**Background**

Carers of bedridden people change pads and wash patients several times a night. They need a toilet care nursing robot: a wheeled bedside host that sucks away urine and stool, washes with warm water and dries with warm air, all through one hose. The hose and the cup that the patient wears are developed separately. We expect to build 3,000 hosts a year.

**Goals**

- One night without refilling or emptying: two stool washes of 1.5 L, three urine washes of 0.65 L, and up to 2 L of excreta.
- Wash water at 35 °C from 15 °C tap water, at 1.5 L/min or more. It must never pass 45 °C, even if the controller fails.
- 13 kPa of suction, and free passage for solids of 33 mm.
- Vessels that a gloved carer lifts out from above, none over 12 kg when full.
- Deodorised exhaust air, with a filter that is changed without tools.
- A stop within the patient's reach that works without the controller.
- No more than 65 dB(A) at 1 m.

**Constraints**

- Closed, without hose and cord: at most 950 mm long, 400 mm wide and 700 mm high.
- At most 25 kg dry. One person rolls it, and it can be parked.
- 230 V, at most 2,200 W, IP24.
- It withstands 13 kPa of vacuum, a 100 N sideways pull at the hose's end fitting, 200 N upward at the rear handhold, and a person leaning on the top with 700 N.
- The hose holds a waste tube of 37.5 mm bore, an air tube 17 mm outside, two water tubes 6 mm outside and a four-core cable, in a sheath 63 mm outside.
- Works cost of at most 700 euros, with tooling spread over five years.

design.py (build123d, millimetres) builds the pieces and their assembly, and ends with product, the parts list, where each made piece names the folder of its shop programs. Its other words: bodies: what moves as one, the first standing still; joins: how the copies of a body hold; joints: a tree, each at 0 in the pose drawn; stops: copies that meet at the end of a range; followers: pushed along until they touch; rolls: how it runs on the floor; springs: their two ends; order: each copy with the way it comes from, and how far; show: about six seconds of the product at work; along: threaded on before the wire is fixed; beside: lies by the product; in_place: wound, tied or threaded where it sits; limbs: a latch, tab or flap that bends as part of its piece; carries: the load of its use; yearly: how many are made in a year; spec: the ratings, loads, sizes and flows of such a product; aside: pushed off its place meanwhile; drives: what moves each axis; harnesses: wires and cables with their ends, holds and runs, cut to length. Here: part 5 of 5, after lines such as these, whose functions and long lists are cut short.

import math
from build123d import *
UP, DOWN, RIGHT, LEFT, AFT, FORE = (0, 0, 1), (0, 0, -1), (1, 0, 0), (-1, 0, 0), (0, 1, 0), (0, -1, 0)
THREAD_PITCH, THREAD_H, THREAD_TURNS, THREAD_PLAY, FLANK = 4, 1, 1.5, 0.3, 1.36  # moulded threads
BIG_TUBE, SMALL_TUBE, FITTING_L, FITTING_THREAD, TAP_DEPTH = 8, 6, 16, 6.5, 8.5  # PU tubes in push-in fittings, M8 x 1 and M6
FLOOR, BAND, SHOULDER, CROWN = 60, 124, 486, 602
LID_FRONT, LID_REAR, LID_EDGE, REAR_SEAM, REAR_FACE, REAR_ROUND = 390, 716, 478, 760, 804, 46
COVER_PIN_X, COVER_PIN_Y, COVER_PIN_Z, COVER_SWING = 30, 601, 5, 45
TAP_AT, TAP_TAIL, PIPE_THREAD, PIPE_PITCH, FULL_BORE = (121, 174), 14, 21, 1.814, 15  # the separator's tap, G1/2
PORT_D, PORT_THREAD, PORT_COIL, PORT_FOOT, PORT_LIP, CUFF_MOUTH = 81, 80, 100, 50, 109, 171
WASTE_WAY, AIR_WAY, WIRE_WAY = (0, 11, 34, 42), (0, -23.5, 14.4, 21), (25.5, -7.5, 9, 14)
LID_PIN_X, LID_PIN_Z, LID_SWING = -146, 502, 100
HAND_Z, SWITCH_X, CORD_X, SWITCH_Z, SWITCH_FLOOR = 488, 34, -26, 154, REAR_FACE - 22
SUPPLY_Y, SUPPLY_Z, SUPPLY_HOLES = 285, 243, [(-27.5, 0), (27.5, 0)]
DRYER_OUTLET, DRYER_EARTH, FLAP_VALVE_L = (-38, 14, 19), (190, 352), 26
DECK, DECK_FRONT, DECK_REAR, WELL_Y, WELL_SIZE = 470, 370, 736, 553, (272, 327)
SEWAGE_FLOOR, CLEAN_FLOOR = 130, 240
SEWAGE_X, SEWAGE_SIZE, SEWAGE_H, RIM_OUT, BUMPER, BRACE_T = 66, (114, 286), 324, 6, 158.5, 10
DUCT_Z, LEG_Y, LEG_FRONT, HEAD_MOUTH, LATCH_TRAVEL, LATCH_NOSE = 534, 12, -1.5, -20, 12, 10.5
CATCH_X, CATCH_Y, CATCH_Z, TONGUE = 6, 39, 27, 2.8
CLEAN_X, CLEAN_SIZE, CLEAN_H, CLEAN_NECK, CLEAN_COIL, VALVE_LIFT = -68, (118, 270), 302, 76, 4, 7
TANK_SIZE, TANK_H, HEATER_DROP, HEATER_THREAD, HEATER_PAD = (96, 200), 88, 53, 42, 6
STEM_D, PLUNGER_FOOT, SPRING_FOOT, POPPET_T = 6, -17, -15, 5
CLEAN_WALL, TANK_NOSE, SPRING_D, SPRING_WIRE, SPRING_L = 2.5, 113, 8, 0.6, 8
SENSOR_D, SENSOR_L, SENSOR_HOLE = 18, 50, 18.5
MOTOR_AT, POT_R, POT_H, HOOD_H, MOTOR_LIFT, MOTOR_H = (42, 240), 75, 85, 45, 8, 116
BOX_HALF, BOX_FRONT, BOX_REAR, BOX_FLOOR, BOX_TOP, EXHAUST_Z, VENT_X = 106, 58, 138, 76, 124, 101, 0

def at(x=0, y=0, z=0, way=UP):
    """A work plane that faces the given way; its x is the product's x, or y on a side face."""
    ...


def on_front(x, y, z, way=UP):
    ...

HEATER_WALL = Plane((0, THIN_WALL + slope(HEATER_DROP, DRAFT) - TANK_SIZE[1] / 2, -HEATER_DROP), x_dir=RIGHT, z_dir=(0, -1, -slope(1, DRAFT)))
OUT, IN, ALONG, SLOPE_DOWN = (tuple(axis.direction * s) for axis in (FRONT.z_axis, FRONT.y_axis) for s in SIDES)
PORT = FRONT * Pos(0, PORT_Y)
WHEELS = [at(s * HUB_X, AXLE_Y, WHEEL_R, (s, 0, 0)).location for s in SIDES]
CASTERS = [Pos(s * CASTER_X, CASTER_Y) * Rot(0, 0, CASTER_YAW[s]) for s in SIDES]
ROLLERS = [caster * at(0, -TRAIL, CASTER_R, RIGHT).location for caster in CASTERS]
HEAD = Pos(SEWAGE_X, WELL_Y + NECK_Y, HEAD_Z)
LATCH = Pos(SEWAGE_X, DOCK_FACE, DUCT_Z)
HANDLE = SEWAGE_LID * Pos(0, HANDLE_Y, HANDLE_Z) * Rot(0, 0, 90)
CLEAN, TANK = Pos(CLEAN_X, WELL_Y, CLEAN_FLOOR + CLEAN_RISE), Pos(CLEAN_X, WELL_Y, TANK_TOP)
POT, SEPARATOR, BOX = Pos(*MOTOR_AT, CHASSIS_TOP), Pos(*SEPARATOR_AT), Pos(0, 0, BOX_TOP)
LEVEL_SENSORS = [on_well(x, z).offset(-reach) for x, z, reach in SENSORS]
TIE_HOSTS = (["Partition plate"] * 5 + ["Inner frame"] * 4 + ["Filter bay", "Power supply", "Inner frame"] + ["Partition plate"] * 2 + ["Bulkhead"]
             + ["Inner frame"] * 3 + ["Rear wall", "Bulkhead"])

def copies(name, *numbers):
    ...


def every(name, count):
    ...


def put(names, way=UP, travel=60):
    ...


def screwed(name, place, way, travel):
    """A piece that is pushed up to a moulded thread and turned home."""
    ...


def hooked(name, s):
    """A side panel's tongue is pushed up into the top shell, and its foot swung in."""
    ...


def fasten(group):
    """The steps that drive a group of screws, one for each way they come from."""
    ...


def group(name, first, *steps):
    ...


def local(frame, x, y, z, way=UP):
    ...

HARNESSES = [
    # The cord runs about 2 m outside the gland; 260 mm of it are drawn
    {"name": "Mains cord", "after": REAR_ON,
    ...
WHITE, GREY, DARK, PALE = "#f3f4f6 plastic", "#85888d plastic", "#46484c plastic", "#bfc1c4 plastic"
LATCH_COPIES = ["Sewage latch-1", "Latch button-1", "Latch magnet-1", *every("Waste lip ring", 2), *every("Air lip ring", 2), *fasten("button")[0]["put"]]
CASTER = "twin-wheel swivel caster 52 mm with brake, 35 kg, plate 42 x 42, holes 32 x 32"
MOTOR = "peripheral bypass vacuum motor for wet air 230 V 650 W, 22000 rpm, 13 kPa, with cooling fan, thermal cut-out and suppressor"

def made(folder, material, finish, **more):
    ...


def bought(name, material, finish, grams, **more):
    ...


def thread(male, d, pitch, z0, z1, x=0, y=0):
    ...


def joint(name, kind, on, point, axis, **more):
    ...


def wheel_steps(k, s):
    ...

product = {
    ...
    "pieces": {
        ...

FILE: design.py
        "Partition plate": made("partition", "galvanised steel DX51D", "zinc steel"),
        "Separator bracket": made("separator_bracket", "galvanised steel DX51D", "zinc steel"),
        "Axle": made("axle", "stainless steel 303", "stainless steel"),
        "Wheel spacer": made("wheel_spacer", "aluminium 6061-T6", "aluminium"),
        "Control board": made("control_board", "FR4", "green plastic"),
        "Mains board": made("mains_board", "FR4", "green plastic"),
        "Remote board": made("remote_board", "FR4", "green plastic"),
        "Caster plate": bought(CASTER, "steel", "zinc steel", 45),
        "Caster fork": bought(CASTER, "PA6", "#6d6f72 plastic", 35),
        "Caster wheels": bought(CASTER, "PA6", GREY, 60),
        "Suction motor": bought(MOTOR, "steel", "zinc steel", 850),
        "Suction rotor": bought(MOTOR, "steel", "copper", 400),
        "Water heater": bought("screw-in immersion heater M42x2 230 V 1800 W, potted head with leads, NTC, thermostat and thermal fuse", "stainless steel 304", "stainless steel", 330,
                               threads=[thread(True, HEATER_THREAD, 2, 0, -18)]),
        "Heater nut": bought("back nut M42x2", "stainless steel 304", "stainless steel", 48, threads=[thread(False, HEATER_THREAD, 2, 0, 8)]),
        "Strainer": bought("mesh strainer 14 x 15 on a push-in silicone riser", "silicone", "stainless steel", 4),  # its mesh is stainless
        "Drain cock": bought("bulkhead ball valve G1/4 with barbed tail for 8 x 6 tube", "PP", PALE, 18, threads=[thread(True, 13, 1.337, 11, 0)]),
        "Drain nut": bought("lock nut G1/4", "PP", PALE, 1, threads=[thread(False, 13, 1.337, 0, 5)]),
        "Tube fitting": bought("swivel elbow push-in fitting for 8 mm tube, M8x1 with sealing ring", "PBT-GF30", PALE, 5, threads=[thread(True, BIG_TUBE, 1, 0, FITTING_THREAD)]),
        "Separator tap": bought("bulkhead angle ball tap G1/2, full bore 15, with 18 mm hose tail", "PP", PALE, 24, threads=[thread(True, PIPE_THREAD, PIPE_PITCH, 0, -TAP_TAIL)]),
        "Tap nut": bought("lock nut G1/2", "PP", PALE, 2, threads=[thread(False, PIPE_THREAD, PIPE_PITCH, 0, 6)]),
        "Non-return valve": bought("non-return valve G1/2 with 18 mm hose tail, silicone flap, opens at 0.1 kPa, watertight to 20 kPa", "PP", PALE, 13,
                                   threads=[thread(False, PIPE_THREAD, PIPE_PITCH, 0, 11)]),
        "Well bung": bought("rubber bung 16 with pull tab", "rubber EPDM", "black rubber", 2),
        "Port fitting": bought("push-in fitting for 6 mm tube, M6 with sealing ring", "brass", "chrome", 8, threads=[thread(True, SMALL_TUBE, 1, 0, -FITTING_THREAD)]),
        "Scald guard": bought("push-in probe with 43 C bimetal cut-out 24 V 3 A and NTC, rubber bung 12", "rubber EPDM", "black rubber", 12),
        "Vacuum sensor": bought("gel-filled vacuum sensor 5 V, 0 to -20 kPa, output 0.3 to 3 V, with rubber bung 6", "rubber EPDM", "black rubber", 7),
        "Latch switch": bought("potted reed switch 6 x 20, normally open, pull-in 15 to 20 AT", "ABS", "black plastic", 2),
        "Latch magnet": {"bought": "MAGNET 5x2"},
        "Cup socket": bought("sealed four-pole socket 10 x 24 with key flat, moulded onto its lead", "TPE", "black rubber", 3),
        "Cup plug": bought("sealed four-pole plug 9.5 x 17 with key flat", "TPE", "black rubber", 2),
        "Cord reel": bought("ratchet cord reel 66 x 24 with 2 m of five-core cord and a fixed lead", "ABS", "black plastic", 75),
        **dict.fromkeys(("Bulkhead seal", "Wall seal", "Deck seal"), bought("self-adhesive EPDM sponge strip 3 x 1.6", "foam", "grey rubber", 1)),
        "Water pump": bought("diaphragm water pump 24 V 20 W, 2 L/min, with 3 bar bypass valve and 8 mm push-in ports", "PA6", "black plastic", 380),
        "UV sterilizer": bought("in-line UV-C LED water sterilizer 24 V 6 W, 3 L/min, 8 mm push-in ports", "stainless steel 304", "stainless steel", 260),
        "Solenoid valves": bought("two-channel solenoid valve manifold 24 V 2 x 4 W, normally closed, push-in ports 8 and 2 x 6 mm", "PA6", "black plastic", 210),
        "Dryer": bought("warm-air blower: fan 24 V 10 W 1.5 kPa, PTC element 230 V 100 W with 45 C outlet thermostat, NTC and thermal fuse, earthed grid in its G1/2 outlet",
                        "PBT-GF30 V0", "black plastic", 180, threads=[{**thread(True, PIPE_THREAD, PIPE_PITCH, 0, 0), "from": DRYER_OUTLET, "to": at(*DRYER_OUTLET, LEFT).offset(10).origin}]),
        "Ionizer": bought("negative ion generator 24 V 1 W", "ABS V0", "black plastic", 25),
        "Power supply": bought("enclosed power supply 230 V to 24 V 75 W, 99 x 97 x 30", "aluminium", "aluminium", 300,
                               threads=[thread(False, 3, 0.5, 0, 5, x, y) for x, y in SUPPLY_HOLES]),
        "Touch display": bought("7 inch serial touch display 5 V 3 W", "glass", "black plastic", 290),
        "Speaker": bought("speaker 52 mm 8 ohm 2 W with mounting ears", "ABS", "black plastic", 45),
        "Status lamp": bought("red LED light bar 24 V 0.5 W", "FR4", "#c0281e plastic", 8),
        "Level sensor": bought("capacitive level sensor M18x1 x 50, 5 V, range 8 mm", "ABS", "black plastic", 25, threads=[thread(True, SENSOR_D, 1, SENSOR_L, 0)]),
        "Sensor nut": bought("lock nut M18x1", "PA6", "black plastic", 1, threads=[thread(False, SENSOR_D, 1, 0, 4)]),
        "Level probe": bought("push-in level probe 5 V with rubber bung 12", "rubber EPDM", "black rubber", 8),
        "Power switch": bought("splash-proof two-pole rocker switch 250 V 16 A, 22 x 30", "PA6", "black plastic", 18),
        "Cord gland": {"bought": "GLAND M16", "finish": PALE},
        "Gland nut": bought("gland lock nut M16x1.5", "PA6", PALE, 2, threads=[thread(False, 16, 1.5, 0, 5)]),
        "Mains plug": bought("leakage-protection plug 250 V 16 A 10 mA", "PC", WHITE, 110),
        "Waste hose": bought("wire-reinforced smooth-bore suction hose 38 x 44", "silicone", "grey rubber", 120),
        "Elbow hose": bought("fabric-reinforced silicone elbow hose 25 x 31, 90 degrees", "silicone", "grey rubber", 60),
        "Intake hose": bought("fabric-reinforced silicone elbow hose 25 x 31, 180 degrees", "silicone", "grey rubber", 85),
        "Warm air hose": bought("wire-reinforced smooth-bore hose 18 x 23", "silicone", "grey rubber", 24),
        "Separator hose": bought("wire-reinforced smooth-bore hose 18 x 23", "silicone", "grey rubber", 58),
        "Small hose clamp": bought("spring band hose clip 23", "spring steel", "zinc steel", 6),
        "Waste hose clamp": bought("spring band hose clip 44", "spring steel", "zinc steel", 12),
        "Air hose clamp": bought("spring band hose clip 31", "spring steel", "zinc steel", 8),
        "Float ball": bought("hollow float ball 30", "PP", WHITE, 4, rattles=True),
        "Carbon block": bought("activated carbon honeycomb filter, cut to shape, 205 x 73 x 30", "carbon", "black plastic", 165),
        "Grommet": bought("rubber grommet 16 x 11 x 2", "rubber", "black rubber", 1),
        "Duct grommet": bought("rubber grommet 40 x 36 x 2", "rubber", "black rubber", 3),
        "Cord bush": bought("snap-in cord guide bush 7 x 3.8 x 3", "acetal (POM)", "black plastic", 0.7),
        "Lead bung": bought("cable bung 10 for 3.6 mm cable", "rubber EPDM", "black rubber", 0.8),
        "Strain relief": bought("ribbed strain relief grommet for 3 mm cord", "TPE", "grey rubber", 0.5),
        "Tie mount": bought("self-adhesive cable tie mount 18 x 18", "PA6", WHITE, 1),
        "Bearing inner ring": {"bought": "BEARING 6001"},
        "Bearing outer ring": {"bought": "BEARING 6001"},
        "Axle clip": {"bought": "DIN6799 9"},
        "Hinge pin": {"bought": "ISO2338 4x30"},
        "Knurled pin": bought("knurled dowel pin 4 x 20", "stainless steel 303", "stainless steel", 2),  # its knurl, 4.25 across and 9 long, is drawn plain
        "Handle pin": bought("knurled dowel pin 4 x 16", "stainless steel 303", "stainless steel", 1.6),  # its knurl is drawn plain
        "Magnet": {"bought": "MAGNET 10x3"},
        "Port O-ring": {"bought": "ORING 37x2", "material": "silicone"},
        "Dryer O-ring": {"bought": "ORING 16x2", "material": "silicone"},
        "Water O-ring": {"bought": "ORING 4x2", "material": "silicone"},
        "Standoff": {"bought": "STANDOFF M3x10"},  # self-clinching; its flush head lies in the sheet
        "Earth stud": {"bought": "STUD M4x12"},  # self-clinching, with a toothed washer under the ring terminal; head and washer are left off
        "Earth nut": {"bought": "ISO10511 M4"},
        "Clinch nut": {"bought": "CLINCH M4"},
        "Shell screw": {"bought": "TAPPING 3.9x13"},
        "Chassis screw": {"bought": "TAPPING 3.9x9.5"},
        "Small screw": {"bought": "TAPPING 2.9x9.5"},
        "Remote screw": {"bought": "TAPPING 2.2x9.5"},
        **dict.fromkeys(("Deodorizer screw", "Tank screw"), bought("countersunk tapping screw ISO 7050 2.9x13 A2", "stainless steel 304", "stainless steel", 0.6, threads=[thread(True, 2.9, -1.1, -1.7, -13)])),
        "Caster screw": {"bought": "ISO7380 M4x16"},  # with a thread-locking patch
        "Board screw": {"bought": "ISO7045 M3x5"},
    },
    "bodies": {
        "frame": ["Base tray-1"],
        "top lid": ["Top lid-1", "Lid grip-1"],
        "front cover": ["Front cover-1", *every("Hinge pin", 2), *copies("Magnet", 3, 4), *every("Cover stay", 2), *fasten("stays")[0]["put"]],
        "hose lock": ["Hose collar-1"],
        **{f"{side} wheel": [f"Wheel hub-{k}", f"Tyre-{k}", f"Wheel cap-{k}", *copies("Bearing outer ring", 2 * k - 1, 2 * k)] for k, side in ((1, "right"), (2, "left"))},
        **{f"{side} {body}": [f"{piece}-{k}"] for k, side in ((1, "right"), (2, "left")) for body, piece in (("swivel", "Caster fork"), ("caster", "Caster wheels"))},
        "sewage bucket": ["Sewage bucket-1", "Bucket brace-1", "Lid seal-1", "Sewage lid-1", *every("Buckle", 4), "Cap seal-1", "Connecting head-1"],
        "sewage cap": ["Sewage cap-1"],
        "latch": LATCH_COPIES,
        "handle": ["Bucket handle-1", *every("Handle pin", 2)],
        "clean bucket": ["Clean bucket-1"],
        "valve cap": ["Valve cap-1", "Valve cap seal-1", "Valve spring-1"],
        "water valve": ["Valve plunger-1", "Valve seal-1"],
        "deodorizer": ["Deodorizer box-1", "Deodorizer lid-1", "Carbon block-1", *every("Deodorizer screw", 4)],
        "suction fan": ["Suction rotor-1"],
    },
    "joins": [
        ["Lid grip-1", "Top lid-1", "glue"], ["Status lens-1", "Rear cover-1", "glue"], ["Power switch-1", "Rear cover-1", "snap"],
        *[[name, "Front cover-1", "snap"] for name in every("Hinge pin", 2)], *[[name, "Chassis plate-1", "press"] for name in every("Clinch nut", 8)],
        *[[f"Knurled pin-{k + 1}", ("Dock wall-1", "Rear wall-1")[k // 2], "press"] for k in range(4)], ["Bucket brace-1", "Sewage bucket-1", "rests"],
        *[[name, "Bucket handle-1", "press"] for name in every("Handle pin", 2)], *[[name, "Inner frame-1", "press"] for name in every("Well bung", 5)],
        ["Wall seal-1", "Dock wall-1", "glue"], ["Wall seal-2", "Rear wall-1", "glue"], *[[name, "Inner frame-1", "glue"] for name in every("Deck seal", 2)],
        *[[name, "Sewage latch-1", "snap"] for name in every("Waste lip ring", 2) + every("Air lip ring", 2)],
        ["Cup plug-1", "Hose cuff-1", "press"], ["Level probe-2", "Separator lid-1", "press"], ["Cord bush-1", "Oval panel-1", "snap"],
        *[[f"Magnet-{k}", "Bulkhead-1" if k < 3 else "Front cover-1", "glue"] for k in (1, 2, 3, 4)],
        *[[f"Tyre-{k}", f"Wheel hub-{k}", "overmould"] for k in (1, 2)], *[[f"Wheel cap-{k}", f"Wheel hub-{k}", "snap"] for k in (1, 2)],
        *[[f"Bearing outer ring-{k}", f"Wheel hub-{(k + 1) // 2}", "press"] for k in (1, 2, 3, 4)], *[[f"Axle clip-{k}", "Axle-1", "snap"] for k in (1, 2)],
        *[[name, "Sewage bucket-1", "snap"] for name in every("Buckle", 4)], ["Valve seal-1", "Valve plunger-1", "snap"],
        ["Tank partition-1", "Inner frame-1", "rests"], ["Remote back-1", "Remote cradle-1", "rests"], ["Strainer-1", "Heating tank-1", "press"],
        ["Keypad-1", "Remote front-1", "press"], ["Display gasket-1", "Top shell-1", "glue"], ["Noise pad-1", "Motor pot-1", "press"],
        *[[f"{hose}-1", f"{spigot}-1", "press"] for hose, ends in (("Waste hose", ("Hose port", "Dock wall")), ("Elbow hose", ("Dock wall", "Separator lid")),
                                                                 ("Intake hose", ("Separator lid", "Motor hood")), ("Warm air hose", ("Hose port", "Non-return valve")),
                                                                 ("Separator hose", ("Separator cup", "Separator tap"))) for spigot in ends],
        ["Lead bung-1", "Hose port-1", "press"], ["Exhaust sleeve-1", "Motor pot-1", "press"], ["Cup socket-1", "Hose port-1", "press"],
        ["Overflow tube-1", "Heating tank-1", "press"], ["Scald guard-1", "Heating tank-1", "press"], ["Vacuum sensor-1", "Separator lid-1", "press"],
        ["Latch magnet-1", "Sewage latch-1", "press"], ["Latch switch-1", "Dock wall-1", "glue"], ["Bulkhead seal-1", "Bulkhead-1", "glue"],
        ["Flue seal-1", "Filter bay-1", "glue"], ["Service flap-1", "Oval panel-1", "glue"], ["Deodorizer lid-1", "Deodorizer box-1", "glue"],
        ["Foot mount-1", "Motor pot-1", "press"], ["Suction motor-1", "Foot mount-1", "press"],
        *[[f"Earth stud-{k}", "Chassis plate-1" if k < 3 else "Partition plate-1", "press"] for k in (1, 2, 3, 4, 5)],
        *[[name, "Partition plate-1", "press"] for name in every("Standoff", 8)],
        ["Valve cap seal-1", "Valve cap-1", "press"], ["Level probe-1", "Heating tank-1", "press"],
        *[[f"Tie mount-{k}", f"{host}-1", "glue"] for k, host in enumerate(TIE_HOSTS, 1)],
        *[[name, "Waste hose-1", "clamp"] for name in every("Waste hose clamp", 2)],
        *[[f"Air hose clamp-{k}", "Elbow hose-1" if k < 3 else "Intake hose-1", "clamp"] for k in (1, 2, 3, 4)],
        *[[f"Small hose clamp-{k}", "Warm air hose-1" if k < 3 else "Separator hose-1", "clamp"] for k in (1, 2, 3, 4)],
    ],

    "joints": [
        joint("top lid", "hinge", "frame", (LID_PIN_X, WELL_Y, LID_PIN_Z), FORE, range=[0, LID_SWING]),
        joint("front cover", "hinge", "frame", on_front(0, COVER_PIN_Y, COVER_PIN_Z).origin, LEFT, range=[0, COVER_SWING], holds_by="hand"),
        joint("hose lock", "screw", "frame", PORT.position, OUT, pitch=THREAD_PITCH, range=[0, 1000], comes_out=True),
        *[joint(f"{side} wheel", "hinge", "frame", wheel.position, RIGHT) for side, wheel in zip(("right", "left"), WHEELS)],
        *[joint(f"{side} swivel", "hinge", "frame", caster.position + (0, 0, FLOOR - 10), UP) for side, caster in zip(("right", "left"), CASTERS)],
        *[joint(f"{side} caster", "hinge", f"{side} swivel", roller.position, roller.z_axis.direction) for side, roller in zip(("right", "left"), ROLLERS)],
        joint("sewage bucket", "slide", "frame", (SEWAGE_X, WELL_Y, SEWAGE_FLOOR), UP, range=[0, 360], holds_by="hand", comes_out=True,
              after={"top lid": LID_SWING, "latch button": 3, "latch": LATCH_TRAVEL}),
        joint("sewage cap", "screw", "sewage bucket", HEAD.position, UP, pitch=THREAD_PITCH, range=[0, 1000], comes_out=True, after={"top lid": LID_SWING}),
        joint("latch", "slide", "sewage bucket", LATCH.position, AFT, range=[0, LATCH_TRAVEL], after={"top lid": LID_SWING, "latch button": 3}),
        joint("handle", "hinge", "sewage bucket", HANDLE.position, RIGHT, range=[0, 90], holds_by="hand", after={"top lid": LID_SWING}),
        joint("clean bucket", "slide", "frame", CLEAN.position, UP, range=[0, 260], holds_by="hand", comes_out=True, after={"top lid": LID_SWING}),
        joint("valve cap", "screw", "clean bucket", CLEAN.position, DOWN, pitch=THREAD_PITCH, range=[0, 1000], comes_out=True, after={"top lid": LID_SWING, "clean bucket": 260}),
        joint("water valve", "slide", "valve cap", CLEAN.position, UP, range=[-VALVE_LIFT, 0]),
        joint("deodorizer", "slide", "frame", (MOTOR_AT[0], BOX_REAR, EXHAUST_Z), FORE, range=[0, 90], comes_out=True, after={"front cover": COVER_SWING}),
        joint("suction fan", "hinge", "frame", POT.position, UP),
    ],
    "stops": [
        {"joint": "top lid", "at": 0, "between": ["Top lid-1", "Right panel-1"]}, {"joint": "top lid", "at": LID_SWING, "between": ["Top lid-1", "Knurled pin-4"]},
        {"joint": "front cover", "at": 0, "between": ["Front cover-1", "Bulkhead-1"]}, {"joint": "front cover", "at": COVER_SWING, "between": ["Cover stay-1", "Bulkhead-1"]},
        {"joint": "latch", "at": 0, "between": ["Sewage latch-1", "Dock wall-1"]}, {"joint": "latch", "at": LATCH_TRAVEL, "between": ["Sewage latch-1", "Connecting head-1"]},
        {"joint": "handle", "at": 0, "between": ["Bucket handle-1", "Sewage lid-1"]}, {"joint": "handle", "at": 90, "between": ["Bucket handle-1", "Sewage lid-1"]},
        {"joint": "sewage bucket", "at": 0, "between": ["Sewage bucket-1", "Inner frame-1"]}, {"joint": "clean bucket", "at": 0, "between": ["Clean bucket-1", "Inner frame-1"]},
        {"joint": "water valve", "at": -VALVE_LIFT, "between": ["Valve seal-1", "Valve cap-1"]},
    ],
    "limbs": [{"name": "latch button", "of": "Latch button-1", "box": [[-7, -9, -1], [7, CATCH_Y - 7, 5]], "at": (LATCH * Pos(CATCH_X, CATCH_Y - 7, CATCH_Z + TONGUE / 2)).position, "axis": RIGHT, "range": [0, 3]}],
    "followers": [{"joint": "water valve", "between": ["Valve plunger-1", "Tank partition-1"], "toward": -1}],
    "springs": [{"copy": "Valve spring-1", "from": ["water valve", local(CLEAN, 0, 0, SPRING_FOOT).origin],
                 "to": ["valve cap", local(CLEAN, 0, 0, SPRING_FOOT + SPRING_L).origin]}],
    "drives": [{"joint": "suction fan", "by": ["Suction motor-1", "Suction rotor-1"], "rated": 0.18, "peak": 0.4, "speed": 132000}],
    "rolls": {"along": FORE, "wheels": [["right wheel", "Tyre-1"], ["left wheel", "Tyre-2"], ["right caster", "Caster wheels-1"], ["left caster", "Caster wheels-2"]]},
    "carries": [{"on": ["Sewage bucket-1"], "newtons": 90}, {"on": ["Clean bucket-1"], "newtons": 70}],
    "beside": ["Mains plug-1"],
    # 230 V, 9.6 A: leakage-protection plug, mains cord, switch, mains feed, F1 12.5 A. Heater 7.8 A by K1 and the heater lead; suction motor 2.8 A by stop relay K3, F2, triac Q1
    #   and the motor lead, never together with the heater; dryer element 0.45 A by F3, K2 and its lead; power supply by F3 and the supply lead.
    # 24 V, 3.1 A from the power supply, through the control board's F1 and MOSFETs: pump 0.85 A, UV 0.25 A, two valves 0.17 A and ionizer by the 24 V loom;
    #   dryer fan 0.42 A by its lead; relay coils and triac trigger by the board link; status lamp by the sensor loom.
    #   Pump and valves take theirs through the scald guard's cut-out, which opens at 43 C whatever the controller does.
    # 5 V, 3 A from U1: display 0.6 A by its lead, speaker by U5; remote, cup sensors and the sensor loom each behind a 0.2 A resettable fuse. 3.3 V: controller and three NTCs.
    # Earth: the cord to a stud of its own on the chassis; heater, supply, motor and dryer each to a further stud on chassis or partition.
    # Stop: K3, K2, the triac's trigger, pump and valves hang on the RUN rail behind Q12. The remote's stop key drops it by the cord's fifth core and latch U7,
    #   without either controller; U6 drops it 0.1 s after the controller's beat ends (the screen's stop key, a vacuum that stays high, a hang).
    #   The vacuum then falls through the stopped fan and the drying-air line. Each heater has its own thermostat and thermal fuse.
    # The separator's probe, on the sensor loom, lights the status lamp at 0.1 L.
    "harnesses": HARNESSES,
    "order": [
        {"put": ["Chassis plate-1"]}, put(every("Earth stud", 2), DOWN, 20), put(every("Clinch nut", 8)), put("Base tray", DOWN, 80), *fasten("base"),
        *[put([f"Caster plate-{k}", f"Caster fork-{k}", f"Caster wheels-{k}"], DOWN) for k in (1, 2)],
        # Each caster is swivelled clear of one pair of screws at a time, not pulled down
        {**put(every("Caster screw", 8), DOWN, 20), "aside": {name: [0, 0, -60] for name in every("Caster fork", 2) + every("Caster wheels", 2)}},
        put("Drain cock", DOWN), put(["Drain nut", *every("Earth nut", 2)]),
        put("Filter bay"), put("Flue seal", FORE, 80), put(["Ionizer", "Tie mount-10"]), *fasten("bay"),
        {"put": ["Motor pot-1"], "path": [[0, 22, 0], [0, 0, 100]]}, *fasten("pot"), put("Noise pad", UP, 100), put("Foot mount", UP, 100), put("Pot seal"),
        put(["Suction motor", "Suction rotor"], UP, 100), put("Fan mount"),
        put("Motor hood"), *fasten("hood"), put("Exhaust sleeve", FORE, 80),
        put("Separator bracket"), *fasten("bracket"), put("Separator cup", UP, 90),
        put("Float ball", UP, 90), put("Separator gasket"), put("Separator lid", UP, 80), *fasten("separator"), put(["Vacuum sensor", "Level probe-2"], UP, 70),
        group("sump", "Separator hose", put("Small hose clamp-3", UP, 20), put("Small hose clamp-4", OUT, 20)), {"put": ["@sump"], "path": [[0, 0, -23], [80, 0, 0]]},
        group("tank", "Heating tank", put("Heater nut", HEATER_WALL.y_dir, 100), put("Heater seal", FORE), put("Water heater", HEATER_WALL.z_dir, 200), put("Strainer", UP, 100),
              put(["Level probe", "Scald guard", "Overflow tube"], DOWN, 70), put(every("Tube fitting", 2), DOWN, 30), put("Tank gasket")),
        group("wells", "Inner frame", put("@tank", DOWN, 200), *fasten("tank"), put(every("Tank screw", 4), UP, 80),
              put([*every("Level sensor", 2), "Tie mount-12"], LEVEL_SENSORS[0].z_dir),
              put(copies("Sensor nut", 1, 3), LEVEL_SENSORS[0].z_dir), put(copies("Sensor nut", 2, 4), -LEVEL_SENSORS[0].z_dir, 30),
              put([*copies("Tie mount", 6, 7, 8, 9, 16, 17), "Deck seal-2"], LEFT), put("Deck seal-1", RIGHT), put("Tie mount-18", AFT)),
        put("@wells", UP, 100), *fasten("frame"), put(every("Well bung", 4), UP, 360), put("Well bung-5", DOWN, 20),
        group("elbow", "Elbow hose", put("Air hose clamp-1", AFT, 20), put("Air hose clamp-2", DOWN, 20), put("Dock wall", AFT)),
        put("@elbow"), *fasten("dock wall"), put("Latch switch", FORE, 20), put("Rear wall"), *fasten("rear wall"), put("Tie mount-19", AFT), put(every("Wall seal", 2), UP, 130),
        group("partition", "Partition plate", put(every("Standoff", 8) + copies("Earth stud", 3, 4), RIGHT, 20), put([*every("Grommet", 3), "Duct grommet", *copies("Earth nut", 3, 4), "Earth stud-5"], LEFT, 20),
              put("Power supply", LEFT), put([*copies("Board screw", 9, 10), "Earth nut-5"], RIGHT, 20), put(["Dryer", "UV sterilizer", "Water pump", "Solenoid valves"], RIGHT), *fasten("wall units"),
              put("Non-return valve", FORE, 20)),
        {"put": ["@partition"], "path": [[-3, 0, 0], [0, 0, 500]]}, *fasten("partition"),
        put(copies("Tie mount", 1, 2, 3, 4, 5, 11, 13, 14), LEFT), put(["Control board", "Mains board"], LEFT), put(every("Board screw", 8), LEFT),
        group("intake", "Intake hose", put(copies("Air hose clamp", 3, 4), DOWN, 20)), put("@intake", UP, 40),
        group("waste", "Waste hose", put("Waste hose clamp-1", OUT, 20), put("Waste hose clamp-2", AFT, 20)), put("@waste", FORE, 30),
        group("warm air", "Warm air hose", put("Small hose clamp-1", OUT, 20), put("Small hose clamp-2", AFT, 20)), put("@warm air", FORE, 25),
        group("top", "Top shell", put("Display gasket", DOWN), put("Touch display", DOWN), *fasten("display")), put("@top", UP, 130), *fasten("top shell"),
        group("face", "Oval panel", put(["Hose port", "Speaker"], IN, 80), *fasten("port"), *fasten("speaker"), put(["Remote cradle", "Cup socket", "Service flap"], OUT),
              put(["Cord bush", *every("Port fitting", 2)], IN), *fasten("cradle"), put("Bulkhead", IN), *fasten("panel"), {"put": ["Bulkhead seal-1"], "in_place": "wound"},
              put([*copies("Magnet", 1, 2), "Separator tap"], OUT), put([*copies("Tie mount", 15, 20), "Lead bung", "Tap nut", "Cord reel"], IN), *fasten("reel"),
              put("Hinge pin-1", RIGHT, 25), put("Hinge pin-2", LEFT, 25)),
        put("@face", OUT), *fasten("bulkhead"),
        group("rear", "Rear cover", put(["Status lens", "Power switch", "Cord gland"], AFT), put(["Gland nut", "Status lamp"], FORE), *fasten("lamp")),
        put("@rear", AFT, 100), *fasten("rear cover"), put("Mains plug", AFT),
        group("remote", "Remote front", put("Keypad", IN), put("Remote board", IN), put("Strain relief", IN), put("Remote back", IN), put(every("Remote screw", 2), IN)),
        {"put": ["@remote"], "path": [[52 * v for v in ALONG], [60 * v for v in OUT]]},
        put("Wheel arch-1", RIGHT), put("Wheel arch-2", LEFT), *fasten("arches"), put("Axle", RIGHT, 370), *wheel_steps(1, 1), *wheel_steps(2, -1),
        hooked("Right panel", 1), hooked("Left panel", -1), *fasten("sides"),
        group("deodorizer", "Deodorizer box", put("Carbon block"), put("Deodorizer lid"), put(every("Deodorizer screw", 4))), put("@deodorizer", FORE, 130),
        group("cover", "Front cover", put(copies("Magnet", 3, 4) + every("Cover stay", 2), IN), *fasten("stays")),
        {"put": ["@cover"], "path": [[d * v for v in way] for d, way in ((32, OUT), (8, SLOPE_DOWN), (14, OUT), (7, SLOPE_DOWN), (90, OUT))]},
        put("Tank partition", UP, 400),
        group("valve", "Valve cap", put("Valve spring", DOWN), put("Valve plunger", DOWN), put("Valve seal"), put("Valve cap seal"), screwed("Clean bucket", CLEAN, UP, 20)),
        put("@valve", UP, 400),
        group("latch", "Sewage latch", put(["Waste lip ring-1", "Air lip ring-1", "Latch magnet"], FORE, 15), put(["Waste lip ring-2", "Air lip ring-2"], AFT, 15),
              put("Latch button"), *fasten("button")),
        group("bucket", "Sewage bucket", put("Bucket brace", UP, 330)),
        group("sewage", "Sewage lid", put("Bucket handle"), put("Handle pin-1", LEFT, 25), put("Handle pin-2", RIGHT, 25), put("Lid seal", DOWN), put("@bucket", DOWN),
              put(copies("Buckle", 1, 2), RIGHT, 20), put(copies("Buckle", 3, 4), LEFT, 20), put("Cap seal"), put("Connecting head"), screwed("Sewage cap", HEAD, UP, 90), put("@latch", FORE, 20)),
        {**put("@sewage", UP, 480), "aside": {name: [0, LATCH_TRAVEL, 0] for name in LATCH_COPIES}},
        group("lid", "Top lid", put("Lid grip", LEFT)), put("@lid", UP, 140),
        # The lid is swung open, not lifted, while the pins are pressed through its arms from the bucket bay
        *[{**put(copies("Knurled pin", k, k + 1), way, 20), "aside": {name: [0, 0, 400] for name in ("Top lid-1", "Lid grip-1")}} for k, way in ((1, AFT), (3, FORE))],
        group("cuff", "Hose cuff", put(["Port O-ring", "Dryer O-ring", *every("Water O-ring", 2), "Cup plug"], IN)), put("@cuff", OUT), screwed("Hose collar", PORT, OUT, 120),
    ],
    "show": [
        {"move": {"roll": 200}, "seconds": 1.2},
        {"move": {"right swivel": 360, "left swivel": 360, "hose lock": 200}, "seconds": 0.8},
        {"move": {"hose lock": 0, "top lid": LID_SWING, "front cover": COVER_SWING}, "seconds": 1},
        {"move": {"latch button": 3, "handle": 90}, "seconds": 0.3},
        {"move": {"latch": LATCH_TRAVEL}, "seconds": 0.3},
        {"move": {"sewage bucket": 300, "clean bucket": 180, "deodorizer": 80}, "seconds": 1},
        {"move": {"sewage bucket": 0, "clean bucket": 0, "deodorizer": 0}, "seconds": 0.8},
        {"move": {"latch": 0, "handle": 0}, "seconds": 0.3},
        {"move": {"latch button": 0, "top lid": 0, "front cover": 0}, "seconds": 0.8},
        {"move": {"suction fan": 3600}, "seconds": 0.8, "steady": True},
    ],
    "spec": {"grams": 20000, "volts": 230, "watts": 2200, "ip": 24, "hot": {"Water heater-1": 70},
             "loads": [{"in": "Sewage bucket-1", "bar": -0.13},
                       {"on": "Hose cuff-1", "newtons": 100, "way": RIGHT, "at": local(PORT, -34, 0, CUFF_MOUTH - 5).origin},
                       {"on": "Rear cover-1", "newtons": 200, "way": UP, "at": [0, REAR_FACE - 20, HAND_Z + 41]}],
             "flows": [{"of": "air", "bar": -0.13, "in": local(PORT, *WASTE_WAY[:2], PORT_LIP - 5).origin, "out": [SEWAGE_X, WELL_Y, SEWAGE_FLOOR + 200], "bore": 33},
                       {"of": "water", "bar": 0.03, "in": local(CLEAN, 0, 0, 20).origin, "out": local(TANK, 0, 0, -70).origin,
                        "open": {"water valve": 0}, "shut": {"water valve": -VALVE_LIFT}, "bore": 3}]},
}
